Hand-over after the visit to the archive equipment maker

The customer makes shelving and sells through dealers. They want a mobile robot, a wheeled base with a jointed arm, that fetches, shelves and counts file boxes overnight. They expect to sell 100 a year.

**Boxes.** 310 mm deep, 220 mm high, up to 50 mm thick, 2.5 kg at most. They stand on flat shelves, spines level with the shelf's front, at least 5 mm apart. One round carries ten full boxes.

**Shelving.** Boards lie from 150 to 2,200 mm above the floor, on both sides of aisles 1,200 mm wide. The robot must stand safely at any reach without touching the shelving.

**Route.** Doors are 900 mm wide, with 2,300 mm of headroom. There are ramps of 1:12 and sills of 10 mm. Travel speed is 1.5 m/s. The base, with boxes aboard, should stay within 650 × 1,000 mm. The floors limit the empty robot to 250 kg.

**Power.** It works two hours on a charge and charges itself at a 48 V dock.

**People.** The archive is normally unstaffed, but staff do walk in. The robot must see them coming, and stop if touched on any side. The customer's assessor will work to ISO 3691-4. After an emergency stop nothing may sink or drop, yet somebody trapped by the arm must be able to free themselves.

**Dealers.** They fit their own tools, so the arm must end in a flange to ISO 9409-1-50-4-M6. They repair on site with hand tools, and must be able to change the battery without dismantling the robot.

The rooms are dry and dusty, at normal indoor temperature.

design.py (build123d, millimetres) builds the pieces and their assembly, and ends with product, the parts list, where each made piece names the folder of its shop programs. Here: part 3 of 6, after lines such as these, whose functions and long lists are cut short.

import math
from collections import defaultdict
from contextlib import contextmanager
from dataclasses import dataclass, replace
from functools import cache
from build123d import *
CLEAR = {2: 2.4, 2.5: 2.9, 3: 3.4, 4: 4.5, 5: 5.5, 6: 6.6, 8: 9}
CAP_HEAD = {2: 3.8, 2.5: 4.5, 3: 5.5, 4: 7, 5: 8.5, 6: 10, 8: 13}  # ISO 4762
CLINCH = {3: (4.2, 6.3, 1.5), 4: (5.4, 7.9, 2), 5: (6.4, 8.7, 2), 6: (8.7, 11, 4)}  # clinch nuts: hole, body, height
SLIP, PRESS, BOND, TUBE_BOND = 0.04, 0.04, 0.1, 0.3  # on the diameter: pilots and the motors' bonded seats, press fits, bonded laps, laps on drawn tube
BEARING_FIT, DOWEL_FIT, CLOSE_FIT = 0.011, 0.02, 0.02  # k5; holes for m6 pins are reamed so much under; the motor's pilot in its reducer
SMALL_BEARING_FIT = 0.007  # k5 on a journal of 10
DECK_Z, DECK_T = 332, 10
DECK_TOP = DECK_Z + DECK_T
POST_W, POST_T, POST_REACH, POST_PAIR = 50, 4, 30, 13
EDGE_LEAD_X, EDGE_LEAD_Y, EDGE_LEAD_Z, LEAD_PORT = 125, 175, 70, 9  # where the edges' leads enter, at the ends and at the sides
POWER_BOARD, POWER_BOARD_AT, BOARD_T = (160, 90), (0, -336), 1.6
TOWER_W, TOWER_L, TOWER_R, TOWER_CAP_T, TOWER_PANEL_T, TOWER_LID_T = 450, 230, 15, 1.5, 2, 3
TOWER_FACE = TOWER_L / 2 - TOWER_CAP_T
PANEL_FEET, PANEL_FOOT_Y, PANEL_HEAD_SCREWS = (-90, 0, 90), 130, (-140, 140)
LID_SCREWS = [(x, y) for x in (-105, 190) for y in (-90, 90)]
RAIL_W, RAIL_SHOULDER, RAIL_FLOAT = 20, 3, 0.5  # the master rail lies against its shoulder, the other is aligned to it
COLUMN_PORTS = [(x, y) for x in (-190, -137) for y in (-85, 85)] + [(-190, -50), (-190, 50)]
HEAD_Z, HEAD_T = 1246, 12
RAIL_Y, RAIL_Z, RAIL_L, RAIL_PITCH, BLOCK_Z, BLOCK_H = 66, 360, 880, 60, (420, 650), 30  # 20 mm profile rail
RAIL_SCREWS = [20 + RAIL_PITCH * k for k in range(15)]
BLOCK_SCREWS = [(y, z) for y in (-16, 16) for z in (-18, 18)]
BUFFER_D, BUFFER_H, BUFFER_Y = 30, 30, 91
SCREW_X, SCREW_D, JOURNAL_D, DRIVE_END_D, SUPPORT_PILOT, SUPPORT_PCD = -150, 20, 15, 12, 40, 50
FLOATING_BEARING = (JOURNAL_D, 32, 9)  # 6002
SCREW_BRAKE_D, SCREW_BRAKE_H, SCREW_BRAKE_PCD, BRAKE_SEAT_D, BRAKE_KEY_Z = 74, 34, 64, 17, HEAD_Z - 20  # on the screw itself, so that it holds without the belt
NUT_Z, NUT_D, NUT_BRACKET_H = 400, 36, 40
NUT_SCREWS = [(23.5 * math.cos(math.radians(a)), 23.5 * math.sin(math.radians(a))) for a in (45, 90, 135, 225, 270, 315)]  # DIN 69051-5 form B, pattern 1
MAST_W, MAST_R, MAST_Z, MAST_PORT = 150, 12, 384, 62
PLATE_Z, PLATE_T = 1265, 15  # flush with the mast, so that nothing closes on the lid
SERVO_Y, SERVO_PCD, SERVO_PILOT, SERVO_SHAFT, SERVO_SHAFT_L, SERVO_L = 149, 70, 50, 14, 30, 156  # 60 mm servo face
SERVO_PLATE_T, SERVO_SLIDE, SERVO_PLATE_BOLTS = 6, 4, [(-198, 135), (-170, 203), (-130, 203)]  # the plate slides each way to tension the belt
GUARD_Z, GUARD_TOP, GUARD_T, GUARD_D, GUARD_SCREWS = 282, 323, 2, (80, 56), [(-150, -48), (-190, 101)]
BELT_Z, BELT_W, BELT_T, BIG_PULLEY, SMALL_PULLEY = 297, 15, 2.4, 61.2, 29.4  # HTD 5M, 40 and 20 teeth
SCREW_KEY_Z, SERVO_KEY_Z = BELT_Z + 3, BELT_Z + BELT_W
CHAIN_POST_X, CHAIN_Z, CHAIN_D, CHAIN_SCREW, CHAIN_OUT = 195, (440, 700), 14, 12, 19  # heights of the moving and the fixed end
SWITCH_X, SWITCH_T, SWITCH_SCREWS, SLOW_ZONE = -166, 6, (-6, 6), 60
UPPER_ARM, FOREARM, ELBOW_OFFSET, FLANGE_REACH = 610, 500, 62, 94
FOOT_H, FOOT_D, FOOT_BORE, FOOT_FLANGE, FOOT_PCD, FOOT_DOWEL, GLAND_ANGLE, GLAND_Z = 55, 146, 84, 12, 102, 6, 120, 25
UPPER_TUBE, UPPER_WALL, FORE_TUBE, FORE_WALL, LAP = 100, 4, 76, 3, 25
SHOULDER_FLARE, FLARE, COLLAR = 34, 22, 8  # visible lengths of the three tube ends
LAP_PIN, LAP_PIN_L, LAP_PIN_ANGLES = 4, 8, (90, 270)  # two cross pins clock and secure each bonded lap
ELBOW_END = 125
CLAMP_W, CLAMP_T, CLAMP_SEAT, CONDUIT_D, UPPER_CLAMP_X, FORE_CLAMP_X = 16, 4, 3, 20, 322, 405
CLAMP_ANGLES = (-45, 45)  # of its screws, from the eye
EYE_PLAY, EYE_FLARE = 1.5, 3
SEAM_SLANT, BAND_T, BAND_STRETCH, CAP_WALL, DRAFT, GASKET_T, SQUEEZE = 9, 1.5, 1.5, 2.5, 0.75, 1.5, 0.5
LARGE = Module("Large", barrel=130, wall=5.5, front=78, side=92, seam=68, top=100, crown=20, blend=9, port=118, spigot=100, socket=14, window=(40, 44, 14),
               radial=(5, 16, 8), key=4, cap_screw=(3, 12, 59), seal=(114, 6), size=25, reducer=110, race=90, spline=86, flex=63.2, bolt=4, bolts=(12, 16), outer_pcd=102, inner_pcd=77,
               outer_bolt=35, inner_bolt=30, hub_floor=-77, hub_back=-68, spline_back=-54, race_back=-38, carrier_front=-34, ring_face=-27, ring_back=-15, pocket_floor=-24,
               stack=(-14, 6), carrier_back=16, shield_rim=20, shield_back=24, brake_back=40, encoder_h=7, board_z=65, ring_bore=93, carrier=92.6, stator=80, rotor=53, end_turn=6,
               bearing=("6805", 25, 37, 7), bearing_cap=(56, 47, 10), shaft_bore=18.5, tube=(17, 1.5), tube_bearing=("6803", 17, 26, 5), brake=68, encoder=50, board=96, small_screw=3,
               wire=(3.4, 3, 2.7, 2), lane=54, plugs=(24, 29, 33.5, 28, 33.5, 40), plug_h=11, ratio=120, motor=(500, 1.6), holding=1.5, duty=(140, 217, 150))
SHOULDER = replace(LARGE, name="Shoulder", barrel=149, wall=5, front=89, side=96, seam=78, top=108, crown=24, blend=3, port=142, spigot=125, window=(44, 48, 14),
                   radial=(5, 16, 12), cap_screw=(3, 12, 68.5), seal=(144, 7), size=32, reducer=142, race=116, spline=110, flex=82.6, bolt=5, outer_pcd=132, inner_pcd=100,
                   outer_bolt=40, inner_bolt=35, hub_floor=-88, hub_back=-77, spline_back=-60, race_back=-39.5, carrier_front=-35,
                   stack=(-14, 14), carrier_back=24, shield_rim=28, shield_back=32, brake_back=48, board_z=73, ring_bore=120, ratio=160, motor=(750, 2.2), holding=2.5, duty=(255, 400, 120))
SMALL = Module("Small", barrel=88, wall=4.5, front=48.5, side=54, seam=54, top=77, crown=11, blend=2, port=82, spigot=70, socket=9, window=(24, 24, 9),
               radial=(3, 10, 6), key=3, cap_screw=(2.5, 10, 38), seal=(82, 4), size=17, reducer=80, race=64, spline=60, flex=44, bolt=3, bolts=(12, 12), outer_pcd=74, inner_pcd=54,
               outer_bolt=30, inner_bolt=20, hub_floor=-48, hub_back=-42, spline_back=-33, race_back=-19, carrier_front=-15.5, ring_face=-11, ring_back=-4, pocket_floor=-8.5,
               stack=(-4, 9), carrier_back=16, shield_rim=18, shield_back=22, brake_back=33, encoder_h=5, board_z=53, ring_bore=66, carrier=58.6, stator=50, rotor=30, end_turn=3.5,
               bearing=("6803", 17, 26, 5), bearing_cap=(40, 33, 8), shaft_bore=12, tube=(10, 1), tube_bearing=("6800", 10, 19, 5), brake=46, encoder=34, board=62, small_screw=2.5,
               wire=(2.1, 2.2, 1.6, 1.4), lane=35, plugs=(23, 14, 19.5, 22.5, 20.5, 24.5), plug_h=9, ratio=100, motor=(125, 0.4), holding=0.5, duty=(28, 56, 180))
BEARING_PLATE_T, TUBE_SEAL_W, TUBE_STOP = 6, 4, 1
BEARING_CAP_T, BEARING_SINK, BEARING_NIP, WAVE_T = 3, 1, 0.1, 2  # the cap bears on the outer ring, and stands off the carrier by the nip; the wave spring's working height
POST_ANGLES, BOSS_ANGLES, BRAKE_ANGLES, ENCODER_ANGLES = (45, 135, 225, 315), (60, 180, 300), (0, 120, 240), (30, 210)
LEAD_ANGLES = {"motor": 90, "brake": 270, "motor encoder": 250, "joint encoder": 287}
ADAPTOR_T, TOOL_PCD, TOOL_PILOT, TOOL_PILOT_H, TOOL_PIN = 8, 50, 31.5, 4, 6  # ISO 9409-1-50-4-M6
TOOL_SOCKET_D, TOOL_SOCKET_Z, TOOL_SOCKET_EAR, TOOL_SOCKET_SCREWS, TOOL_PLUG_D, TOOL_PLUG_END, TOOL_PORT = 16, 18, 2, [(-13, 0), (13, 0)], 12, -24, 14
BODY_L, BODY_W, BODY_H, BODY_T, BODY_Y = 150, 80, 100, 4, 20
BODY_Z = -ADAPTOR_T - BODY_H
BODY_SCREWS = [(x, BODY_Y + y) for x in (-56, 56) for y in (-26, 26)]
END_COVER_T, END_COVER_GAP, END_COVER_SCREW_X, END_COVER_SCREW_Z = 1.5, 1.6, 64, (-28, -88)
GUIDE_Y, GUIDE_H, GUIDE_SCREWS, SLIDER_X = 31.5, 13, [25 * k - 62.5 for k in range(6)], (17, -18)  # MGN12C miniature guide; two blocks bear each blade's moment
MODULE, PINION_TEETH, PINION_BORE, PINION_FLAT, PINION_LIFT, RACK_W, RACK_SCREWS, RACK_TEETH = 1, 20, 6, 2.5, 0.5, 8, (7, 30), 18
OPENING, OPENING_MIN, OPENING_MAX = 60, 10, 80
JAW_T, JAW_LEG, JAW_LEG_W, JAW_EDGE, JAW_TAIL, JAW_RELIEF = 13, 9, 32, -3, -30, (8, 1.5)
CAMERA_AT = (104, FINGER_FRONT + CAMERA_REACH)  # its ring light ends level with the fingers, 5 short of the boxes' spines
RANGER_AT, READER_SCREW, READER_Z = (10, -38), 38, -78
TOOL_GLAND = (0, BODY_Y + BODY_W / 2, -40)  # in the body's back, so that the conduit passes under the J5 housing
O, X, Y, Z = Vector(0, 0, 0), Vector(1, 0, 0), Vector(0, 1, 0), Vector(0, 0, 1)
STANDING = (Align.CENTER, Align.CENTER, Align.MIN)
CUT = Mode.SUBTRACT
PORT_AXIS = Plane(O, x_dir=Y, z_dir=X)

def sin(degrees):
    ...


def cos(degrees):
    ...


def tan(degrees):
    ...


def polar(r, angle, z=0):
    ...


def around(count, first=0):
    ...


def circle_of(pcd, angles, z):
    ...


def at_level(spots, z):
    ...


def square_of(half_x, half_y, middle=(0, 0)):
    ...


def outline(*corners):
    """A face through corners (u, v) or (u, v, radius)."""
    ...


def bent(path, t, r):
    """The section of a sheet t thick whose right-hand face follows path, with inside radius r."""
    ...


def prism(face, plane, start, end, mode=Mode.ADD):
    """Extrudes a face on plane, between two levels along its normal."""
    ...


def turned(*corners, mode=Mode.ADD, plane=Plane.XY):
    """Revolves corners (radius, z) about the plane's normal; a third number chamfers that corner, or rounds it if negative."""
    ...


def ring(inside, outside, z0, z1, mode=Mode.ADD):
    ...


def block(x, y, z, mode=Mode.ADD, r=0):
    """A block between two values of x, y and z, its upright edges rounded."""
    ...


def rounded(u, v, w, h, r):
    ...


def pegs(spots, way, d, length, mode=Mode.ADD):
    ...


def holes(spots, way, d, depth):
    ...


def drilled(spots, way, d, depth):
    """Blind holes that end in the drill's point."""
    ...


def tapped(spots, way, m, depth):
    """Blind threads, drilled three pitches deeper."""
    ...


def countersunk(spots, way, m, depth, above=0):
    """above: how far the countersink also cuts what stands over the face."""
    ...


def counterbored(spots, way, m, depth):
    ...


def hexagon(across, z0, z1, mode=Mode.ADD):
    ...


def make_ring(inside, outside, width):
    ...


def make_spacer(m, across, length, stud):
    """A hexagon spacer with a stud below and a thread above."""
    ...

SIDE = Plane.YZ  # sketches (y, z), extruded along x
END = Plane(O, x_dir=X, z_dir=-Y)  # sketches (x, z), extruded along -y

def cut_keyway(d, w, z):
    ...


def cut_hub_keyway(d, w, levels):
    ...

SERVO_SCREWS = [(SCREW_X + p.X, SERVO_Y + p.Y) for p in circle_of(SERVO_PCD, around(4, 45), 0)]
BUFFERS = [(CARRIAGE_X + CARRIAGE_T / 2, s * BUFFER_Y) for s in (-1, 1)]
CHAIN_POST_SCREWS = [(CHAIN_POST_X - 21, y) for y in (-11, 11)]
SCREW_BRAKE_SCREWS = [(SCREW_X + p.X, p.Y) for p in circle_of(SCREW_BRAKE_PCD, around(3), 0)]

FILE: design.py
@cache
def make_head_plate():
    y = TOWER_FACE - TOWER_PANEL_T
    with BuildPart() as plate:
        prism(rounded(0, 0, TOWER_W - 8, 2 * y, TOWER_R), Plane.XY, 0, HEAD_T)
        prism(rounded(0, 0, MAST_W + 8, MAST_W + 8, MAST_R + 4), Plane.XY, 0, HEAD_T, CUT)
        prism(rounded(148, 0, 90, 140, 20), Plane.XY, 0, HEAD_T, CUT)
        holes([(SCREW_X, 0, 0)], Z, FLOATING_BEARING[1], HEAD_T)
        counterbored(at_level(COLUMN_PORTS, HEAD_T), -Z, 8, HEAD_T)
        holes(at_level(LID_SCREWS + SCREW_BRAKE_SCREWS, 0), Z, 4, HEAD_T)
        holes(at_level(BUFFERS, 0), Z, 8, HEAD_T)
        for s in (-1, 1):
            tapped([(x, s * y, HEAD_T / 2 - 1) for x in PANEL_HEAD_SCREWS], Y * -s, 4, 10)
    return plate.part


FOOT_SCREWS, FOOT_DOWELS = circle_of(FOOT_PCD, around(8), 0), circle_of(FOOT_PCD, around(2, 22.5), 0)


@cache
def make_arm_plate():
    with BuildPart() as plate:
        prism(rounded(0, 0, MAST_W, MAST_W, MAST_R), Plane.XY, 0, PLATE_T)
        holes([O], Z, FOOT_BORE - 4, PLATE_T)
        countersunk(at_level(square_of(MAST_PORT, MAST_PORT), PLATE_T), -Z, 8, PLATE_T)
        holes(FOOT_SCREWS, Z, 6, PLATE_T)
        holes(FOOT_DOWELS, Z, FOOT_DOWEL - DOWEL_FIT, PLATE_T)
    return plate.part


def rail_section(width, height, play=0):
    w, h = width / 2 + play, height + play
    half = [(w, 0), (w, 0.3 * height), (w - 0.12 * width, 0.42 * height), (w - 0.12 * width, 0.6 * height), (w, 0.72 * height), (w, h)]
    return outline(*[(z, y) for y, z in half], *[(z, -y) for y, z in half[::-1]])


@cache
def make_rail():
    with BuildPart() as rail:
        prism(rail_section(RAIL_W, 17.5), Plane.XY, 0, RAIL_L)
        holes([(0, 0, z) for z in RAIL_SCREWS], X, 6, 17.5)
        holes([(9, 0, z) for z in RAIL_SCREWS], X, 9.5, 8.5)
    return rail.part


@cache
def make_rail_block():
    with BuildPart() as part:
        block((4.6, BLOCK_H), (-22, 22), (-25, 25))
        block((5, BLOCK_H - 1), (-21.5, 21.5), (-38.5, 38.5), r=2)
        prism(rail_section(RAIL_W, 17.5, 0.03), Plane.XY, -39, 39, CUT)
        holes([(BLOCK_H, y, z) for y, z in BLOCK_SCREWS], -X, 5, 6)
    return part.part


SUPPORT_Z = (DECK_TOP - 17, DECK_TOP + 15)


@cache
def make_ball_screw():
    """z is the height above the floor."""
    with BuildPart() as screw:
        turned((0, BELT_Z - 10), ((DRIVE_END_D - 0.02) / 2, BELT_Z - 10, 0.5), ((DRIVE_END_D - 0.02) / 2, BELT_Z + BELT_W + 2), (JOURNAL_D / 2, BELT_Z + BELT_W + 2), (JOURNAL_D / 2, SUPPORT_Z[1]),
               (SCREW_D / 2, SUPPORT_Z[1]), (SCREW_D / 2, HEAD_Z - SCREW_BRAKE_H - 2), ((BRAKE_SEAT_D - SLIP) / 2, HEAD_Z - SCREW_BRAKE_H - 2), ((BRAKE_SEAT_D - SLIP) / 2, HEAD_Z + 1, 0.3),
               ((JOURNAL_D + BEARING_FIT) / 2, HEAD_Z + 1), ((JOURNAL_D + BEARING_FIT) / 2, HEAD_Z + 11, 0.5), (0, HEAD_Z + 11))
        block((5, 7), (-5, 5), (BELT_Z - 10, BELT_Z), CUT)
        cut_keyway(DRIVE_END_D, 4, SCREW_KEY_Z)
        cut_keyway(BRAKE_SEAT_D, 5, BRAKE_KEY_Z)
    return screw.part


@cache
def make_screw_brake():
    """Friction plate, armature, magnet and encoder; it hangs under z = 0."""
    r, h = SCREW_BRAKE_D / 2, SCREW_BRAKE_H
    with BuildPart() as brake:
        turned((17, 0), (r, 0), (r, -h, 1), (17, -h), (17, -10.2), (28, -10.2), (28, -4.8), (17, -4.8))
        holes(circle_of(SCREW_BRAKE_PCD, around(3), 0), -Z, CLEAR[4], h)
    return brake.part


@cache
def make_screw_brake_disc():
    with BuildPart() as disc:
        turned((BRAKE_SEAT_D / 2, -3), (15, -3), (15, -5), (27.5, -5), (27.5, -10), (15, -10), (15, -31), (BRAKE_SEAT_D / 2, -31, 0.5))
        cut_hub_keyway(BRAKE_SEAT_D, 5, (-SCREW_BRAKE_H, 0))
    return disc.part


@cache
def make_ball_nut():
    with BuildPart() as nut:
        ring(0, 58, -10, 0)
        block((-22, 22), (-30, 30), (-10, 0), Mode.INTERSECT)
        ring(0, NUT_D - SLIP, 0, 47)
        ring(0, SCREW_D + 0.06, -10, 47, CUT)
        holes(at_level(NUT_SCREWS, -10), Z, CLEAR[6], 10)
    return nut.part


@cache
def make_support_housing():
    """z = 0 lies on the deck."""
    with BuildPart() as housing:
        prism(rounded(0, 0, 52, 52, 8), Plane.XY, 0, 14)
        ring(0, SUPPORT_PILOT - SLIP, -16, 0)
        turned((0, -16), (12, -16), (12, -11), (14, -11), (14, 9), (12, 9), (12, 14), (0, 14), mode=CUT)
        holes(circle_of(SUPPORT_PCD, around(4, 45), 0), Z, CLEAR[5], 14)
    return housing.part


@cache
def make_support_rings():
    with BuildPart() as rings:
        turned((JOURNAL_D / 2, -17), (11.97, -17), (11.97, -10.97), (13.97, -10.97), (13.97, 8.97), (11.97, 8.97), (11.97, 15), (JOURNAL_D / 2, 15))
    return rings.part


@cache
def make_lock_nut():
    with BuildPart() as nut:
        prism(rounded(0, 0, 22, 22, 5), Plane.XY, -8, 0)
        holes([O], -Z, JOURNAL_D, 8)
    return nut.part


@cache
def make_lift_servo():
    with BuildPart() as servo:
        prism(rounded(0, 0, 60, 60, 5), Plane.XY, 0, 7)
        prism(outline(*[(s * u, s * v) for s in (1, -1) for u, v in ((30, -11), (30, 11), (11, 30), (-11, 30))]), Plane.XY, 7, 130)
        ring(0, 48, 130, SERVO_L)
        ring(0, SERVO_PILOT - SLIP, -3, 0)
        turned((0, -3), (8, -3), (8, 6), (14, 6), (14, 90), (0, 90), mode=CUT)
        holes(circle_of(SERVO_PCD, around(4, 45), 0), Z, CLEAR[5], 7)
    return servo.part


@cache
def make_lift_servo_shaft():
    r = (SERVO_SHAFT - 0.02) / 2
    with BuildPart() as shaft:
        turned((0, -SERVO_SHAFT_L), (r, -SERVO_SHAFT_L, 0.5), (r, -3), (7.97, -3), (7.97, 6.05), (13.97, 6.05), (13.97, 89.95), (0, 89.95))
        block((6, 8), (-5, 5), (-SERVO_SHAFT_L, -8), CUT)
        cut_keyway(SERVO_SHAFT, 5, SERVO_KEY_Z - DECK_Z)
    return shaft.part


@cache
def make_servo_plate():
    """Hangs under the deck; z = 0 is its underside."""
    with BuildPart() as plate:
        prism(outline((SCREW_X - 58, SERVO_Y - 36, 8), (SCREW_X + 38, SERVO_Y - 36, 8), (SCREW_X + 38, SERVO_Y + 65, 8), (SCREW_X - 32, SERVO_Y + 65, 10), (SCREW_X - 58, SERVO_Y + 10, 20)), Plane.XY, 0, SERVO_PLATE_T)
        holes([(SCREW_X, SERVO_Y, 0)], Z, SERVO_PILOT + 0.3, SERVO_PLATE_T)
        holes(at_level(SERVO_SCREWS, 0), Z, 5, SERVO_PLATE_T)
        holes(at_level(SERVO_PLATE_BOLTS, 0), Z, 6, SERVO_PLATE_T)
    return plate.part


@cache
def make_pulley(seat, bore, key, flanged):
    """z = 0 is the belt's edge next to the hub; drawn at the roots of its teeth."""
    rim = seat / 2 + (4 if flanged else 0)
    with BuildPart() as pulley:
        turned((bore / 2, -10), (14, -10, 0.5), (14, -2), (rim, -2), (rim, -1), *([(seat / 2, -1), (seat / 2, BELT_W + 1)] if flanged else []), (rim, BELT_W + 1), (rim, BELT_W + 2), (bore / 2, BELT_W + 2))
        holes([(0, 0, -6)], X, 4, 15)
        cut_hub_keyway(bore, key, (-10, BELT_W + 2))
    return pulley.part


@cache
def make_set_screw():
    with BuildPart() as screw:
        turned((0, -8), (2, -8, 0.5), (2, 0), (0, 0))
        hexagon(2, -2, 0, CUT)
    return screw.part


def belt_run(big, small):
    """The face inside a belt that lies on these two radii, about the screw and about the servo."""
    lean = math.degrees(math.asin((big - small) / SERVO_Y))
    a, b, c, d = polar(big, lean), polar(small, lean) + Y * SERVO_Y, polar(small, 180 - lean) + Y * SERVO_Y, polar(big, 180 - lean)
    return Face(Wire([Edge.make_line(a, b), Edge.make_three_point_arc(b, Y * (SERVO_Y + small), c), Edge.make_line(c, d), Edge.make_three_point_arc(d, Y * -big, a)]))


@cache
def make_belt():
    with BuildPart() as belt:
        prism(belt_run(BIG_PULLEY / 2 + BELT_T, SMALL_PULLEY / 2 + BELT_T), Plane.XY, 0, BELT_W)
        prism(belt_run(BIG_PULLEY / 2, SMALL_PULLEY / 2), Plane.XY, 0, BELT_W, CUT)
    return belt.part


@cache
def make_belt_guard():
    """A tray that keeps fingers and leads out of the belt; the origin lies on the screw's axis, z is the height above the floor."""
    big, small, spots = GUARD_D[0] / 2, GUARD_D[1] / 2, [(x - SCREW_X, y) for x, y in GUARD_SCREWS]
    with BuildPart() as guard:
        prism(belt_run(big, small), Plane.XY, GUARD_Z, GUARD_TOP)
        for x, y in spots:
            block((min(x, 0) - 6, 6), (y - 6, max(y, 0) + 6), (GUARD_TOP - 8, GUARD_TOP), r=6)
        pegs(at_level(spots, GUARD_TOP), Z, 11, DECK_Z - GUARD_TOP)
        prism(belt_run(big - GUARD_T, small - GUARD_T), Plane.XY, GUARD_Z + GUARD_T, GUARD_TOP, CUT)
        holes(at_level(spots, DECK_Z), -Z, CLEAR[4], DECK_Z - GUARD_TOP + 8)
    return guard.part


@cache
def make_buffer():
    with BuildPart() as buffer:
        turned((0, -9), (4, -9), (4, 0), (BUFFER_D / 2, 0), (BUFFER_D / 2, BUFFER_H, 1), (0, BUFFER_H))
    return buffer.part


@cache
def make_lift_switch():
    """A flat inductive switch that looks out at the vane; y = 0 lies on the column."""
    with BuildPart() as switch:
        block((-12, 28), (-SWITCH_T, 0), (-7, 7))
        holes([(x, 0, 0) for x in SWITCH_SCREWS], -Y, CLEAR[3], SWITCH_T)
    return switch.part


@cache
def make_chain_post():
    """Carries the fixed end of the drag chain; x = 0 is its face."""
    with BuildPart() as post:
        prism(bent([(-32, 0), (0, 0), (0, CHAIN_Z[1] - DECK_TOP + 10)], POST_T, POST_T), END, -19, 19)
        holes([(x - CHAIN_POST_X, y, 0) for x, y in CHAIN_POST_SCREWS], Z, CLEAR[5], POST_T)
        holes([(0, y, CHAIN_Z[1] - DECK_TOP - 10) for y in (-CHAIN_SCREW, CHAIN_SCREW)], -X, 4, POST_T)
    return post.part


@cache
def make_chain_end():
    """An end bracket of the drag chain; x = 0 is its mounting face, z = 0 its mouth."""
    with BuildPart() as end:
        block((0, 4), (-18, 18), (-18, -2))
        block((0, 34), (-15, 15), (-2, 24), r=3)
        holes([(CHAIN_OUT, 0, -2)], Z, CHAIN_D + 6, 26)
        holes([(0, s * CHAIN_SCREW, -10) for s in (-1, 1)], X, CLEAR[4], 4)
    return end.part


# ---------------------------------------------------------------- joint modules


def key_angle(j):
    return 180 / j.radial[2]


def cut_socket(j, plane):
    """The socket for a hub or a tube end, its mouth in plane: bore, land for the band, radial screws and the notch for the clocking pin."""
    r, (m, _, count) = j.spigot / 2, j.radial
    turned((0, 1), (r + 1.6, 1), (r, -0.6), (r, -j.socket), (0, -j.socket), mode=CUT, plane=plane)
    turned((j.land / 2, 1), (j.port / 2 + 8, 1), (j.port / 2 + 8, -j.socket), (j.land / 2, -j.socket), mode=CUT, plane=plane)
    for angle in around(count):
        way = plane.from_local_coords(polar(1, angle)) - plane.origin
        countersunk([plane.from_local_coords(polar(j.land / 2, angle, -j.socket / 2))], -way, m, j.land / 2 - r + 0.5, BAND_T)
    way = plane.from_local_coords(polar(1, key_angle(j))) - plane.origin
    prism(rounded(0, 0, j.socket + j.key + 2, j.key + 0.2, 0), Plane(plane.origin, plane.z_dir, way), r - 2, j.port / 2, CUT)


def pin_spot(j, seam):
    """The mouth of the clocking pin's hole in a spigot whose seam lies at this level."""
    return polar(j.spigot / 2, key_angle(j), seam - j.socket / 2)


def cut_spigot(j, plane, bore):
    """Threads and the pin's hole in a spigot whose seam lies in plane and which points along -z of it."""
    m, _, count = j.radial
    for angle, d in [*[(a, m) for a in around(count)], (key_angle(j), j.key - DOWEL_FIT)]:
        way = plane.from_local_coords(polar(1, angle)) - plane.origin
        holes([plane.from_local_coords(polar(j.spigot / 2, angle, -j.socket / 2))], -way, d, (j.spigot - bore) / 2 + 0.5)


def seam_plane(j, lift=0):
    return Plane((0, 0, j.seam + lift), x_dir=(cos(SEAM_SLANT), 0, sin(SEAM_SLANT)), z_dir=(-sin(SEAM_SLANT), 0, cos(SEAM_SLANT)))


def cap_spots(j, lift=0):
    """Where the cap's screws meet the slanted seam."""
    return [p + Z * (p.X * tan(SEAM_SLANT)) for p in circle_of(2 * j.cap_screw[2], BOSS_ANGLES, j.seam + lift)]


def boss_outline(j, angle):
    r, w = j.cap_screw[2], j.cap_screw[0] + 1.5
    return outline(*[(*tuple(polar(u, angle) + polar(v, angle + 90))[:2], c) for u, v, c in ((r - w, -w + 0.5, w - 1.5), (r + 2 * w, -w - 1, 0), (r + 2 * w, w + 1, 0), (r - w, w - 0.5, w - 1.5))])


@cache
def housing_skin(j, stock=0):
    """The T of barrel and port, with stock beyond the barrel's face and the port's end."""
    with BuildPart() as skin:
        ring(0, j.barrel, j.face - stock, j.top)
        pegs([O], X, j.port, j.side + stock)
        fillet([e for e in skin.edges() if e.geom_type not in (GeomType.LINE, GeomType.CIRCLE)], j.blend)
    return skin.part


@cache
def housing_room(j, reach):
    """What the sand core leaves hollow, out to reach beyond the three ends."""
    front, rim, inside, (w, h, z) = j.reducer / 2 - 2.5, j.ring_bore / 2 - 2.5, j.barrel / 2 - j.wall, j.window
    with BuildPart() as bore:
        turned((0, j.face - reach), (front, j.face - reach), (front, j.ring_face - 2.5, -2), (rim, j.ring_face - 2.5), (rim, j.ring_back), (inside, j.ring_back, -3), (inside, j.top + reach), (0, j.top + reach))
        for angle in BOSS_ANGLES:
            prism(boss_outline(j, angle), Plane.XY, j.seam - 0.3 * j.barrel, j.top + reach, CUT)
        if j.lane + j.wire[2] > j.ring_bore / 2:  # a notch in the ring, through which the motor's leads pass as the cartridge goes in
            width, tip = 4 * j.wire[2] + 3, min(j.lane + j.wire[2], j.reducer / 2 - 0.5)
            prism(rounded(tip / 2, 0, tip, width, 3), Plane(O, polar(1, LEAD_ANGLES["motor"]), Z), j.ring_face - 3, j.ring_back + 4)
    with BuildPart() as room:
        pegs([O], X, j.spigot - 6, j.side + reach)
        ring(0, j.barrel - 1, j.face, j.top, CUT)
        prism(rounded(0, z, w, h, w / 4), SIDE, rim, j.barrel / 2 + 2)
        add(bore.part)
    return room.part


def housing(j):
    seal, bore = j.seal[0] / 2, j.reducer / 2
    with BuildPart() as part:
        add(housing_skin(j))
        split(bisect_by=seam_plane(j), keep=Keep.BOTTOM)
        add(housing_room(j, 5), mode=CUT)
        turned((0, j.face), (seal + 0.6, j.face), (seal, j.face + 0.6), (seal, j.face + j.seal[1]), (bore, j.face + j.seal[1], 0.6), (bore, j.ring_face),
               (j.ring_bore / 2, j.ring_face, 0.5), (j.ring_bore / 2, j.ring_back + 1), (0, j.ring_back + 1), mode=CUT)
        cut_socket(j, PORT_AXIS.offset(j.side))
        holes(outer_bolts(j, j.ring_face), Z, j.bolt, j.ring_back - j.ring_face + 3)
        tapped([p + Z for p in cap_spots(j)], -Z, j.cap_screw[0], 9)
    return part.part


def cap_dome(j, inset):
    """The cap's outside, or its inside one wall further in; the sides have draft."""
    r, foot = j.barrel / 2 - inset, j.seam - 12
    turned((0, foot), (r, foot), (r - (j.top - foot) * tan(DRAFT), j.top - inset - 1, inset - j.crown), (0, j.top - inset))


@cache
def cap_room(j):
    with BuildPart() as room:
        cap_dome(j, CAP_WALL)
        for angle in BOSS_ANGLES:
            extrude(Plane.XY.offset(j.seam - 12) * boss_outline(j, angle), j.top, taper=-DRAFT, mode=CUT)
    return room.part


def cap_collar(j):
    """Radius of the collars that seat on the housing, and so set the gasket's squeeze."""
    return CLEAR[j.cap_screw[0]] / 2 + 1.3

def cap(j):
    m, well = j.cap_screw[0], (CAP_HEAD[j.cap_screw[0]] + 0.4) / 2
    with BuildPart() as part:
        cap_dome(j, 0)
        add(cap_room(j), mode=CUT)
        split(bisect_by=seam_plane(j, GASKET_T - SQUEEZE))
        with Locations(*cap_spots(j, -1)):
            Cone(cap_collar(j) - 3 * tan(3), cap_collar(j), 3, align=STANDING)
        split(bisect_by=seam_plane(j))
        holes(cap_spots(j, -1), Z, CLEAR[m], 6)
        with Locations(*cap_spots(j, 5)):
            Cone(well, well + 40 * tan(DRAFT), 40, align=STANDING, mode=CUT)
    return part.part


def gasket(j):
    """Closed-cell foam, flat in the plane of the seam; it passes outside the cap's collars."""
    r, spots = j.barrel / 2 - 0.3, [(p.X / cos(SEAM_SLANT), p.Y) for p in cap_spots(j)]
    with BuildPart() as part:
        with BuildSketch():
            Ellipse(r / cos(SEAM_SLANT), r)
            Ellipse((r - 3.7) / cos(SEAM_SLANT), r - 3.7, mode=CUT)
            with Locations(*spots):
                Circle(cap_collar(j) + 0.4, mode=CUT)
        extrude(amount=GASKET_T)
    return part.part


def hub_pocket(j):
    return j.inner_pcd + CAP_HEAD[j.bolt] + 1


def hub(j):
    r, pocket, end, tube = (j.spigot - j.play) / 2, hub_pocket(j) / 2, -j.front - j.socket, j.tube[0] / 2
    with BuildPart() as part:
        turned((pocket, end, 0.5), (r, end, 0.8), (r, j.hub_back + 2, 0.8), (j.spline / 2, j.hub_back + 2, 0.4), (j.spline / 2, j.hub_back), (tube, j.hub_back, 0.4), (tube, j.hub_floor + TUBE_STOP),
               (tube - j.tube[1], j.hub_floor + TUBE_STOP), (tube - j.tube[1], j.hub_floor, 0.3), (pocket, j.hub_floor))
        holes(inner_bolts(j, j.hub_floor), Z, CLEAR[j.bolt], j.hub_back - j.hub_floor)
        cut_spigot(j, Plane.XY.offset(-j.front), 2 * pocket)
    return part.part


def outer_bolts(j, z):
    return circle_of(j.outer_pcd, around(j.bolts[0], 180 / j.bolts[0]), z)


def inner_bolts(j, z):
    return circle_of(j.inner_pcd, around(j.bolts[1], 180 / j.bolts[1]), z)


def wire_tube_seats(j):
    """Diameter, from and to: pressed into the hub; then one ground length for the seal, the bearing and the encoder's ring."""
    return [(j.tube[0] + PRESS, j.hub_floor + TUBE_STOP, j.hub_back), (j.tube[0] + (SMALL_BEARING_FIT if j is SMALL else BEARING_FIT), j.hub_back, j.board_z - 1)]


def wire_tube(j):
    with BuildPart() as part:
        for d, start, end in wire_tube_seats(j):
            ring(j.tube[0] - 2 * j.tube[1], d, start, end)
    return part.part


def lip_seal(shaft, outside, w):
    a, b = shaft / 2, outside / 2
    k = min((b - a) / 5, 1)
    with BuildPart() as part:
        turned((a + k, 0), (b, 0), (b, w), (b - 1.5 * k, w), (b - 1.5 * k, 1.5), (a + 2.2 * k, 1.5), (a + 2.2 * k, w - 1), (a, w - 1), (a, w - 2), (a + k, w - 2.6))
    return part.part


def output_seal(j):
    return lip_seal(j.spigot - j.play, *j.seal)


def tube_seal(j):
    """In the wave generator's bore, ahead of the rotor shaft: it keeps the grease out of the gap round the wire tube."""
    return lip_seal(j.tube[0], j.bearing[1] - 1, TUBE_SEAL_W)


def race_line(j, play):
    """The V in which the crossed rollers run, from front to back."""
    r, middle, v = j.race / 2 + play, (j.spline_back + j.race_back) / 2, 0.022 * j.race
    return [(r, middle - v), (r + v, middle), (r, middle + v)]


def outer_race(j):
    r, front = (j.reducer - SLIP) / 2, j.spline_back + 1
    with BuildPart() as part:
        turned((j.race / 2 + 0.03, front), *race_line(j, 0.03), (j.race / 2 + 0.03, j.race_back), (r, j.race_back), (r, front, 0.4))
        holes(outer_bolts(j, front), Z, CLEAR[j.bolt], j.race_back - front)
    return part.part


def inner_race(j):
    with BuildPart() as part:
        turned((j.flex / 2 + 1.6, j.spline_back), (j.race / 2, j.spline_back), *race_line(j, 0), (j.race / 2, j.race_back - 1), (j.flex / 2 + 1.6, j.race_back - 1))
        holes(inner_bolts(j, j.spline_back), Z, j.bolt, 9)
    return part.part


def circular_spline(j):
    with BuildPart() as part:
        turned((j.flex / 2 + 0.1, j.hub_back), ((j.spline - SLIP) / 2, j.hub_back, 0.4), ((j.spline - SLIP) / 2, j.spline_back), (j.flex / 2 + 0.1, j.spline_back))
        holes(inner_bolts(j, j.hub_back), Z, CLEAR[j.bolt], j.spline_back - j.hub_back)
    return part.part


def flexspline(j):
    a, b, r = j.flex / 2 - 0.6, j.flex / 2, (j.reducer - SLIP) / 2
    with BuildPart() as part:
        turned((a, j.hub_back + 1), (b, j.hub_back + 1), (b, j.race_back + 0.6), (j.race / 2 + 1, j.race_back + 0.6), (j.race / 2 + 1, j.race_back), (r, j.race_back), (r, j.carrier_front),
               (j.race / 2 + 1, j.carrier_front), (j.race / 2 + 1, j.race_back + 1.2), (a, j.race_back + 1.2))
        holes(outer_bolts(j, j.race_back), Z, CLEAR[j.bolt], j.carrier_front - j.race_back)
    return part.part


def wave_generator(j):
    bore, r = (j.bearing[1] - 1) / 2, j.flex / 2 - 0.65
    with BuildPart() as part:
        turned((bore, j.hub_back + 1.5), (r, j.hub_back + 1.5, 0.5), (r, j.spline_back - 1.5, 0.5), (bore + 4, j.spline_back - 1.5), (bore + 4, j.spline_back + 3), (bore, j.spline_back + 3))
    return part.part


def shoulder(j):
    """The bore behind a rotor bearing, which touches its outer ring only."""
    return j.bearing[2] - 2.6


def carrier(j):
    """Its nose pilots in the flexspline's flange, so that the rotor is centred by the reducer itself; its rim is free in the housing.

    The front bearing lies between a lip and the bearing cap, and takes the wave generator's thrust both ways: 250 N at the shoulder's peak torque.
    """
    r, seat, bore, pocket = j.reducer / 2 - 0.2, j.bearing[2] / 2, (j.stator + SLIP) / 2, j.stator / 2 - 1.5
    pilot, lip = (j.race - CLOSE_FIT) / 2 + 1, j.front_bearing + j.bearing[3]
    with BuildPart() as part:
        turned((seat, j.nose, 0.3), (pilot, j.nose, 0.3), (pilot, j.carrier_front), (r, j.carrier_front, 0.5), (r, j.ring_face, 0.8), (j.carrier / 2, j.ring_face), (j.carrier / 2, j.carrier_back, 0.5),
               (bore, j.carrier_back, 0.4), (bore, j.stack[0]), (pocket, j.stack[0]), (pocket, j.pocket_floor), (shoulder(j) / 2, j.pocket_floor, 0.4), (shoulder(j) / 2, lip), (seat, lip))
        tapped(bearing_cap_screws(j, j.nose), Z, j.small_screw, j.bearing_cap[2] - BEARING_CAP_T + 1)
        holes(outer_bolts(j, j.carrier_front), Z, CLEAR[j.bolt], j.ring_face - j.carrier_front)
        tapped(circle_of(j.post_pcd, POST_ANGLES, j.carrier_back), -Z, j.small_screw, 7)
        holes([polar(j.carrier / 2, LEAD_ANGLES["motor"], motor_lead_z(j))], -polar(1, LEAD_ANGLES["motor"]), motor_lead_hole(j), (j.carrier - j.stator) / 2 + 0.5)
    return part.part


def bearing_cap_screws(j, z):
    return circle_of(j.bearing_cap[1], BOSS_ANGLES, z)


def bearing_cap(j):
    """z = 0 is the carrier's nose; its spigot clamps the front bearing's outer ring."""
    r, spigot, front = j.bearing_cap[0] / 2, j.bearing[2] / 2 - SLIP, -BEARING_NIP - BEARING_CAP_T
    with BuildPart() as part:
        turned((shoulder(j) / 2, front, 0.3), (r, front, 0.3), (r, -BEARING_NIP), (spigot, -BEARING_NIP), (spigot, BEARING_SINK, 0.3), (shoulder(j) / 2, BEARING_SINK))
        holes(bearing_cap_screws(j, front), Z, CLEAR[j.small_screw], BEARING_CAP_T)
    return part.part


def distance_sleeve(j):
    """The wave generator is pressed home on it, and so holds the front bearing's inner ring against the shaft's shoulder."""
    bore, r, front = (j.bearing[1] + BOND) / 2, rotor_seat(j) / 2 + 0.25, j.spline_back + 3
    with BuildPart() as part:
        turned((bore, front, 0.3), (r, front), (r, j.front_bearing), (bore, j.front_bearing, 0.3))
    return part.part


def motor_lead_hole(j):
    """Three cores in a sleeve."""
    return math.ceil(4.4 * j.wire[2]) / 2 + 1.5


def lead_sleeve(j):
    """Lines the carrier's hole, flush with both its faces."""
    return make_ring(motor_lead_hole(j) - 1.5, motor_lead_hole(j), (j.carrier - j.stator) / 2 - 0.2)


def motor_lead_z(j):
    return j.stack[1] + j.end_turn / 2 + 0.5


def stator(j):
    (a, b), r, bore, e = j.stack, j.stator / 2, j.rotor / 2 + 0.5, j.end_turn
    with BuildPart() as part:
        turned((bore, a), (bore + 1, a), (bore + 1, a - e, -1.5), (r - 2.2, a - e, -1.5), (r - 2.2, a), (r, a), (r, b), (r - 2.2, b), (r - 2.2, b + e, -1.5), (bore + 1, b + e, -1.5), (bore + 1, b), (bore, b))
    return part.part


def rotor_seat(j):
    return j.bearing[1] + (2 if j is SMALL else 3)


def rotor(j):
    with BuildPart() as part:
        ring(rotor_seat(j), j.rotor, j.stack[0] - 0.5, j.stack[1] + 0.5)
    return part.part


def rotor_shaft(j):
    journal, bore, seat = (j.bearing[1] + BEARING_FIT) / 2, j.shaft_bore / 2, (rotor_seat(j) - SLIP) / 2
    drive, scale_seat = (j.bearing[1] - 1 + PRESS) / 2, (j.bearing[1] - 2 - SLIP) / 2  # wave generator and brake hub; encoder ring
    start, stop, end = j.hub_back + 1.5 + TUBE_SEAL_W, j.front_bearing + j.bearing[3], j.brake_back + j.encoder_h - 0.5
    with BuildPart() as part:
        turned((bore, start, 0.3), (drive, start, 0.5), (drive, j.spline_back + 3.5), (journal, j.spline_back + 3.5, 0.2), (journal, stop), (seat, stop),
               (seat, j.pocket_floor + 1), (seat + 2, j.pocket_floor + 1, 0.3), (seat + 2, j.stack[0] - 0.5), (seat, j.stack[0] - 0.5), (seat, j.rear_bearing, 0.2), (journal, j.rear_bearing),
               (journal, j.shield_back + 2, 0.2), (drive, j.shield_back + 2), (drive, j.brake_back + 0.5, 0.2), (scale_seat, j.brake_back + 0.5), (scale_seat, end, 0.3), (bore, end, 0.3))
    return part.part


def shield(j):
    r, pilot, seat, floor = j.carrier / 2, j.stator / 2, j.bearing[2] / 2, j.rear_bearing + j.bearing[3] + WAVE_T
    with BuildPart() as part:
        turned((seat, j.rear_bearing, 0.4), (pilot, j.rear_bearing, 0.5), (pilot, j.carrier_back), (r, j.carrier_back), (r, j.shield_rim, 0.3), (j.brake / 2 + 1, j.shield_rim),
               (j.brake / 2 + 1, j.shield_back, 0.3), (shoulder(j) / 2, j.shield_back, 0.3), (shoulder(j) / 2, floor), (seat, floor))
        holes(circle_of(j.post_pcd, POST_ANGLES, j.carrier_back), Z, CLEAR[j.small_screw], j.shield_rim - j.carrier_back)
        holes(circle_of(j.brake_pcd, BRAKE_ANGLES, j.rear_bearing), Z, j.small_screw, j.shield_back - j.rear_bearing)
    return part.part


def brake_body(j):
    """Friction plate, armature and magnet, with the disc's slot between them."""
    a, bore, disc = j.shield_back, j.bearing[1] / 2 + 3.5, j.brake_pcd / 2 - j.small_screw
    with BuildPart() as part:
        turned((bore, a), (j.brake / 2, a), (j.brake / 2, j.brake_back, 0.5), (bore, j.brake_back), (bore, a + 4.7), (disc, a + 4.7), (disc, a + 2.3), (bore, a + 2.3))
        holes(circle_of(j.brake_pcd, BRAKE_ANGLES, a), Z, CLEAR[j.small_screw], j.brake_back - a)
        holes(circle_of(j.brake_pcd, BRAKE_ANGLES, j.brake_back), -Z, CAP_HEAD[j.small_screw] + 0.4, 4)
        holes(circle_of(j.encoder_pcd, ENCODER_ANGLES, j.brake_back), -Z, 2, 6)
    return part.part


def brake_disc(j):
    a, bore, disc = j.shield_back + 2, (j.bearing[1] - 1) / 2, j.brake_pcd / 2 - j.small_screw - 0.5
    with BuildPart() as part:
        turned((bore, a), (bore + 3, a), (bore + 3, a + 0.5), (disc, a + 0.5), (disc, a + 2.5), (bore + 3, a + 2.5), (bore + 3, a + 8), (bore, a + 8))
    return part.part


def encoder_head(j):
    with BuildPart() as part:
        turned((j.encoder / 2 - 5.5, 0), (j.encoder / 2, 0), (j.encoder / 2, j.encoder_h), (j.bearing[1] / 2, j.encoder_h), (j.bearing[1] / 2, j.encoder_h - 1.2), (j.encoder / 2 - 5.5, j.encoder_h - 1.2))
        holes(circle_of(j.encoder_pcd, ENCODER_ANGLES, 0), Z, CLEAR[2], j.encoder_h)
        if j.encoder_sink:
            holes(circle_of(j.encoder_pcd, ENCODER_ANGLES, j.encoder_h), -Z, CAP_HEAD[2] + 0.4, j.encoder_sink)
    return part.part


def encoder_ring(j, bore):
    with BuildPart() as part:
        ring(bore, j.encoder - 12, 0.5, j.encoder_h - 1.7)
    return part.part


def bearing_plate(j):
    """Carries the wire tube's rear bearing next to the joint encoder's ring."""
    _, _, outside, width = j.tube_bearing
    t, lip = BEARING_PLATE_T, outside / 2 - 1.3
    with BuildPart() as part:
        turned((lip, 0, 0.2), (j.encoder / 2, 0, 0.3), (j.encoder / 2, t, 0.3), (outside / 2, t, 0.3), (outside / 2, t - width), (lip, t - width))
        holes(circle_of(j.encoder_pcd, ENCODER_ANGLES, 0), Z, CLEAR[2], t)
    return part.part


def drive_board(j):
    with BuildPart() as part:
        ring(j.tube[0] - 2 * j.tube[1], j.board, 0, BOARD_T)
        holes(circle_of(j.post_pcd, POST_ANGLES, 0), Z, j.small_screw + 0.2, BOARD_T)
    return part.part


def wave_spring(j):
    return make_ring(shoulder(j) - 0.6, j.bearing[2] - 0.2, WAVE_T)


def spacer_stud(j):
    return j.shield_rim - j.carrier_back + 5


def board_spacer(j):
    return make_spacer(j.small_screw, 4 if j is SMALL else 5.5, j.board_z - j.shield_rim, spacer_stud(j))


def band_bore(j):
    """Smaller than its land, so that it grips."""
    return j.land - BAND_STRETCH


def band(j):
    with BuildPart() as part:
        ring(band_bore(j), j.port, 0, j.socket - 0.4)
    return part.part


def make_shoulder_housing():
    return housing(SHOULDER)


def make_large_housing():
    return housing(LARGE)


def make_small_housing():
    return housing(SMALL)


def make_shoulder_cap():
    return cap(SHOULDER)


def make_large_cap():
    return cap(LARGE)


def make_small_cap():
    return cap(SMALL)


def make_shoulder_gasket():
    return gasket(SHOULDER)


def make_large_gasket():
    return gasket(LARGE)


def make_small_gasket():
    return gasket(SMALL)


def make_shoulder_hub():
    return hub(SHOULDER)


def make_large_hub():
    return hub(LARGE)


def make_small_hub():
    return hub(SMALL)


def make_shoulder_wire_tube():
    return wire_tube(SHOULDER)


def make_large_wire_tube():
    return wire_tube(LARGE)


def make_small_wire_tube():
    return wire_tube(SMALL)


def make_shoulder_carrier():
    return carrier(SHOULDER)


def make_large_carrier():
    return carrier(LARGE)


def make_small_carrier():
    return carrier(SMALL)


def make_shoulder_rotor_shaft():
    return rotor_shaft(SHOULDER)


def make_large_rotor_shaft():
    return rotor_shaft(LARGE)


def make_small_rotor_shaft():
    return rotor_shaft(SMALL)


def make_large_bearing_cap():
    return bearing_cap(LARGE)


def make_small_bearing_cap():
    return bearing_cap(SMALL)


def make_shoulder_distance_sleeve():
    return distance_sleeve(SHOULDER)


def make_large_distance_sleeve():
    return distance_sleeve(LARGE)


def make_small_distance_sleeve():
    return distance_sleeve(SMALL)


def make_large_shield():
    return shield(LARGE)


def make_small_shield():
    return shield(SMALL)


def make_large_bearing_plate():
    return bearing_plate(LARGE)


def make_small_bearing_plate():
    return bearing_plate(SMALL)


def make_large_drive_board():
    return drive_board(LARGE)


def make_small_drive_board():
    return drive_board(SMALL)


def make_shoulder_band():
    return band(SHOULDER)


def make_large_band():
    return band(LARGE)


def make_small_band():
    return band(SMALL)


# ---------------------------------------------------------------- links


@cache
def make_foot():
    """Screwed down from inside, so that no flange overhangs the mast."""
    j, r, inside = SHOULDER, FOOT_D / 2, SHOULDER.spigot / 2 - 3
    with BuildPart() as foot:
        turned((FOOT_BORE / 2, 0, 0.5), (r, 0, 0.5), (r, FOOT_H - j.socket - 3), (j.port / 2, FOOT_H - j.socket - 1), (j.port / 2, FOOT_H), (inside, FOOT_H), (inside, FOOT_FLANGE), (FOOT_BORE / 2, FOOT_FLANGE))
        cut_socket(j, Plane.XY.offset(FOOT_H))
        holes(FOOT_SCREWS, Z, CLEAR[6], FOOT_FLANGE)
        holes(FOOT_DOWELS, Z, FOOT_DOWEL + 0.05, FOOT_FLANGE)
        holes([polar(r, GLAND_ANGLE, GLAND_Z)], -polar(1, GLAND_ANGLE), 20, r - inside + 1.5)
    return foot.part


def cut_lap_pins(plane, d, r):
    """Cross holes in plane, from the radius r inward."""
    for angle in LAP_PIN_ANGLES:
        way = plane.from_local_coords(polar(1, angle)) - plane.origin
        holes([plane.origin + way * r], -way, d, LAP_PIN_L)


def tube_end(j, visible, tube, wall):
    """z = 0 is the seam; the spigot points to -z, the tube lies beyond +z."""
    r, stub, bore = (j.spigot - j.play) / 2, (tube - 2 * wall - TUBE_BOND) / 2, hub_pocket(j) / 2
    flare = [(j.port / 2, 3, -6), (tube / 2, visible)]
    wide = [(bore, visible + LAP, 0.5)] if bore < stub else [(stub - 4, visible + LAP, 0.5), (stub - 4, visible - 3), (bore, 8)]
    with BuildPart() as part:
        turned((bore, -j.socket, 0.5), (r, -j.socket, 0.8), (r, 0.2), (j.port / 2, 0.2, 0.3), *flare, (stub, visible), (stub, visible + LAP, 0.8), *wide)
        cut_spigot(j, Plane.XY, 2 * bore)
        cut_lap_pins(Plane.XY.offset(visible + LAP / 2), LAP_PIN - DOWEL_FIT, stub)
    return part.part


@cache
def make_shoulder_tube_end():
    return tube_end(SHOULDER, SHOULDER_FLARE, UPPER_TUBE, UPPER_WALL)


@cache
def make_large_tube_end():
    return tube_end(LARGE, FLARE, UPPER_TUBE, UPPER_WALL)


@cache
def make_small_tube_end():
    return tube_end(SMALL, COLLAR, FORE_TUBE, FORE_WALL)


def link_tube(d, wall, length, saddle):
    """saddle: the level of the conduit clamp, whose eye lies on +x."""
    with BuildPart() as part:
        ring(d - 2 * wall, d, 0, length)
        for angle in CLAMP_ANGLES:
            holes([polar(d / 2, angle, saddle)], -polar(1, angle), 3, wall + 0.5)
        for z in (LAP / 2, length - LAP / 2):
            cut_lap_pins(Plane.XY.offset(z), LAP_PIN + 0.05, d / 2)
    return part.part


UPPER_TUBE_L = UPPER_ARM - SHOULDER.side - SHOULDER_FLARE - LARGE.side - FLARE
FORE_TUBE_L = FOREARM - SMALL.side - COLLAR - ELBOW_END + LAP


@cache
def make_upper_tube():
    return link_tube(UPPER_TUBE, UPPER_WALL, UPPER_TUBE_L, UPPER_CLAMP_X - SHOULDER.side - SHOULDER_FLARE)


@cache
def make_forearm_tube():
    return link_tube(FORE_TUBE, FORE_WALL, FORE_TUBE_L, FOREARM - SMALL.side - COLLAR - FORE_CLAMP_X)


# The elbow's bend, outside and inside, as the control sections of its surface: (x, z) on the inside of the bend, (x, z) on the outside, half width
ELBOW_SKIN = [((59, -47), (-59, -47), 59), ((59, -44), (-59, 5), 59), ((61, -43), (-48, 46), 56), ((70, -43), (10, 43), 43), ((96, -43), (96, 43), 43)]
ELBOW_ROOM = [((47, -47), (-47, -47), 47), ((51, -39), (-60, -4), 58), ((55, -36), (-41, 42), 50), ((70, -37), (12, 38), 38), ((96, -35), (96, 35), 35)]


def elbow_body(rows, reach):
    """z along the elbow's axis, x along the forearm; the straight ends run on by reach."""
    def quarter(row, across, side):
        inner, outer = Vector(row[0][0], 0, row[0][1]), Vector(row[1][0], 0, row[1][1])
        middle, u, v = (inner + outer) / 2, (inner - outer) * (across / 2), Y * side * row[2]
        return [middle + u, middle + u + v, middle + v]

    faces = [Face.make_bezier_surface([quarter(row, a, s) for row in rows], [[1, cos(45), 1]] * len(rows)) for a in (-1, 1) for s in (-1, 1)]
    mouth, port = Plane((0, 0, rows[0][0][1]), X, -Z), Plane((rows[-1][0][0], 0, 0), Y, X)
    for plane, r, length in ((mouth, rows[0][2], ELBOW_OFFSET + rows[0][0][1] + reach), (port, rows[-1][2], ELBOW_END - rows[-1][0][0] + reach)):
        arcs = [Edge.make_circle(r, plane, a, a + 90) for a in around(4)]
        faces += [*[Face.extrude(arc, plane.z_dir * length) for arc in arcs], Face(Wire(arcs)).translate(plane.z_dir * length)]
    return Solid(Shell(faces)).fix()


ELBOW_MOUTH = Plane((0, 0, -ELBOW_OFFSET), x_dir=X, z_dir=-Z)


@cache
def make_elbow():
    r = (FORE_TUBE + TUBE_BOND) / 2
    with BuildPart() as elbow:
        add(elbow_body(ELBOW_SKIN, 0))
        add(elbow_body(ELBOW_ROOM, 2), mode=CUT)
        cut_socket(LARGE, ELBOW_MOUTH)
        turned((0, ELBOW_END + 1), (r + 1.6, ELBOW_END + 1), (r, ELBOW_END - 0.6), (r, ELBOW_END - LAP), (0, ELBOW_END - LAP), mode=CUT, plane=PORT_AXIS)
        cut_lap_pins(PORT_AXIS.offset(ELBOW_END - LAP / 2), LAP_PIN - DOWEL_FIT, ELBOW_SKIN[-1][2])
    return elbow.part


FLANGE_H, TOOL_PIN_AT = FLANGE_REACH - SMALL.front, Y * (TOOL_PCD / 2)


@cache
def make_tool_flange():
    """z = 0 is the tool face, to ISO 9409-1-50-4-M6."""
    j = SMALL
    with BuildPart() as flange:
        turned((TOOL_PILOT / 2, 0, 0.5), (31.5, 0, 0.5), (31.5, 7), (j.port / 2, 14), (j.port / 2, FLANGE_H), (j.spigot / 2 - 2, FLANGE_H), (j.spigot / 2 - 2, TOOL_SOCKET_Z),
               (TOOL_SOCKET_D / 2, TOOL_SOCKET_Z, 1), (TOOL_SOCKET_D / 2, 6, 1), (TOOL_PILOT / 2, 6))
        tapped(at_level(TOOL_SOCKET_SCREWS, TOOL_SOCKET_Z), -Z, 3, 7)
        cut_socket(j, Plane.XY.offset(FLANGE_H))
        tapped(circle_of(TOOL_PCD, around(4, 45), 0), Z, 6, 11)
        drilled([TOOL_PIN_AT], Z, TOOL_PIN, 8)
    return flange.part


@cache
def make_tool_socket():
    """z = 0 is the tool face; its tails end in ferrules and a bus plug."""
    r, seat = TOOL_SOCKET_D / 2 - 0.1, TOOL_SOCKET_Z
    with BuildPart() as socket:
        turned((0, 16), (4.55, 16), (4.55, 7, 0.4), (r, 7, 0.5), (r, seat + 8, 1), (0, seat + 8))
        prism(rounded(0, 0, 34, 20, 8), Plane.XY, seat, seat + TOOL_SOCKET_EAR)
        holes(at_level(TOOL_SOCKET_SCREWS, seat), Z, CLEAR[3], TOOL_SOCKET_EAR)
    return socket.part


@cache
def make_tool_plug():
    """Its latching sleeve stands out under the adaptor, where fingers reach it once the gripper's body is let down."""
    r = TOOL_PLUG_D / 2
    with BuildPart() as plug:
        turned((0, TOOL_PLUG_END), (3.5, TOOL_PLUG_END), (4.5, TOOL_PLUG_END + 3), (r, TOOL_PLUG_END + 3, 0.5), (r, 7), (4.5, 7), (4.5, 15.5, 0.4), (0, 15.5))
    return plug.part


def conduit_clamp(tube, eye):
    """A saddle on a tube along z; eye is the way through its bell-mouthed eye. The conduit slides there, so the wrist draws slack from the elbow's loop."""
    r, w, middle, throat = tube / 2, CLAMP_W / 2, Y * eye_reach(tube), CONDUIT_D / 2 + EYE_PLAY
    with BuildPart() as saddle:
        ring(0, tube + 2 * CLAMP_T, -w, w)
        block((-8, 8), (r, middle.Y), (-w, w))
        pegs([middle - eye * w], eye, 2 * (throat + EYE_FLARE + 3), CLAMP_W)
        turned((0, -w), (throat + EYE_FLARE, -w), (throat - 0.5, 0, -7), (throat + EYE_FLARE, w), (0, w), mode=CUT, plane=Plane(middle, z_dir=eye))
        ring(0, tube, -CLAMP_W, CLAMP_W, CUT)
        block((-tube, tube), (-tube, r / 2), (-CLAMP_W, CLAMP_W), CUT)
        for angle in CLAMP_ANGLES:
            out = polar(1, 90 + angle)
            holes([out * (r + CLAMP_T + 1)], -out, CLEAR[3], CLAMP_T + 2)
            holes([out * (r + CLAMP_T + 1)], -out, CAP_HEAD[3] + 1, CLAMP_T + 1 - CLAMP_SEAT)
    return saddle.part


def eye_reach(tube):
    return tube / 2 + CLAMP_T + CONDUIT_D / 2 + EYE_PLAY + EYE_FLARE + 2


def make_upper_clamp():
    return conduit_clamp(UPPER_TUBE, X)


def make_forearm_clamp():
    return conduit_clamp(FORE_TUBE, Z)


# ---------------------------------------------------------------- gripper

CAMERA_SCREWS = [(CAMERA_AT[0], CAMERA_AT[1] + s * 12) for s in (-1, 1)]
RANGER_SCREWS = [(RANGER_AT[0] + s * 14, RANGER_AT[1] - 6) for s in (-1, 1)]
GRIP_MOTOR_SCREWS = [(s * 13, BODY_Y) for s in (-1, 1)]
SLIDER_Z = BODY_Z - GUIDE_H
PITCH_R = MODULE * PINION_TEETH / 2
RACK_END = -(BODY_L + OPENING_MIN) / 2 - END_COVER_GAP  # from the jaw's face; it meets the far cover when the jaws are shut
JAW_END = (BODY_L - OPENING_MAX) / 2 + END_COVER_GAP  # meets the near cover when they are open


@cache
def make_adaptor():
    cx, cy = CAMERA_AT
    with BuildPart() as plate:
        prism(outline((-66, -24, 8), (-16, -54, 12), (54, -54, 12), (cx + 16, cy - 20, 6), (cx + 16, cy + 22, 10), (66, cy + 40, 14), (66, 58, 8), (-66, 58, 8)),
              Plane.XY, -ADAPTOR_T, 0)
        turned((0, 0), ((TOOL_PILOT - SLIP) / 2, 0), ((TOOL_PILOT - SLIP) / 2, TOOL_PILOT_H, 0.5), (0, TOOL_PILOT_H))
        holes([Z * TOOL_PILOT_H], -Z, TOOL_PORT, ADAPTOR_T + TOOL_PILOT_H)
        countersunk(circle_of(TOOL_PCD, around(4, 45), -ADAPTOR_T), Z, 6, ADAPTOR_T)
        holes([TOOL_PIN_AT], -Z, TOOL_PIN - DOWEL_FIT, ADAPTOR_T)
        holes(at_level(BODY_SCREWS, 0), -Z, CLEAR[5], ADAPTOR_T)
        holes(at_level(CAMERA_SCREWS + RANGER_SCREWS, 0), -Z, CLEAR[3], ADAPTOR_T)
    return plate.part


@cache
def make_gripper_body():
    top, side = -ADAPTOR_T, BODY_W / 2
    with BuildPart() as body:
        prism(rounded(BODY_Y, top - BODY_H / 2, BODY_W, BODY_H, 0), SIDE, -BODY_L / 2, BODY_L / 2)
        prism(rounded(BODY_Y, top - BODY_H / 2, BODY_W - 2 * BODY_T, BODY_H - 2 * BODY_T, 0), SIDE, -BODY_L / 2, BODY_L / 2, CUT)
        holes(at_level(BODY_SCREWS, top), -Z, CLINCH[5][0], BODY_T)
        holes([Z * top], -Z, TOOL_PORT, BODY_T)
        holes([(0, BODY_Y, BODY_Z)], Z, 16.1, BODY_T)
        countersunk(at_level(GRIP_MOTOR_SCREWS, BODY_Z), Z, 3, BODY_T)
        holes([(x, BODY_Y + s * GUIDE_Y, BODY_Z) for s in (-1, 1) for x in GUIDE_SCREWS], Z, 3, BODY_T)
        holes([(s * END_COVER_SCREW_X, BODY_Y - side, z) for s in (-1, 1) for z in END_COVER_SCREW_Z], Y, 3, BODY_W)
        holes([(s * READER_SCREW, BODY_Y - side, READER_Z) for s in (-1, 1)], Y, 4, BODY_T)
        holes([TOOL_GLAND], -Y, 20, BODY_T)
    return body.part


@cache
def make_end_cover():
    """x = 0 lies on the body's end; its tongue reaches down to stop the jaws."""
    t, y = END_COVER_T, BODY_W / 2 + END_COVER_T
    with BuildPart() as cover:
        prism(bent([(-19, -y), (t + END_COVER_GAP, -y), (t + END_COVER_GAP, y), (-19, y)], t, t), Plane.XY, BODY_Z + 1, -ADAPTOR_T - 1)
        prism(outline((-34, BODY_Z + 2), (-34, SLIDER_Z - JAW_T, 3), (34, SLIDER_Z - JAW_T, 3), (34, BODY_Z + 2)), SIDE, END_COVER_GAP, END_COVER_GAP + t)
        holes([(END_COVER_SCREW_X - BODY_L / 2, -y, z) for z in END_COVER_SCREW_Z], Y, CLEAR[3], 2 * y)
        holes([(END_COVER_GAP, 0, TOOL_GLAND[2])], X, LEAD_PORT, t)
    return cover.part


@cache
def make_gripper_motor():
    with BuildPart() as motor:
        turned((0, -3), (8, -3), (8, 0), (16, 0), (16, 28), (15, 28), (15, 56), (16, 56), (16, 66, 1), (0, 66))
        turned((0, -3), (3.05, -3), (3.05, 4), (6, 4), (6, 14), (0, 14), mode=CUT)
        holes([(s * 13, 0, 0) for s in (-1, 1)], Z, 3, 6)
    return motor.part
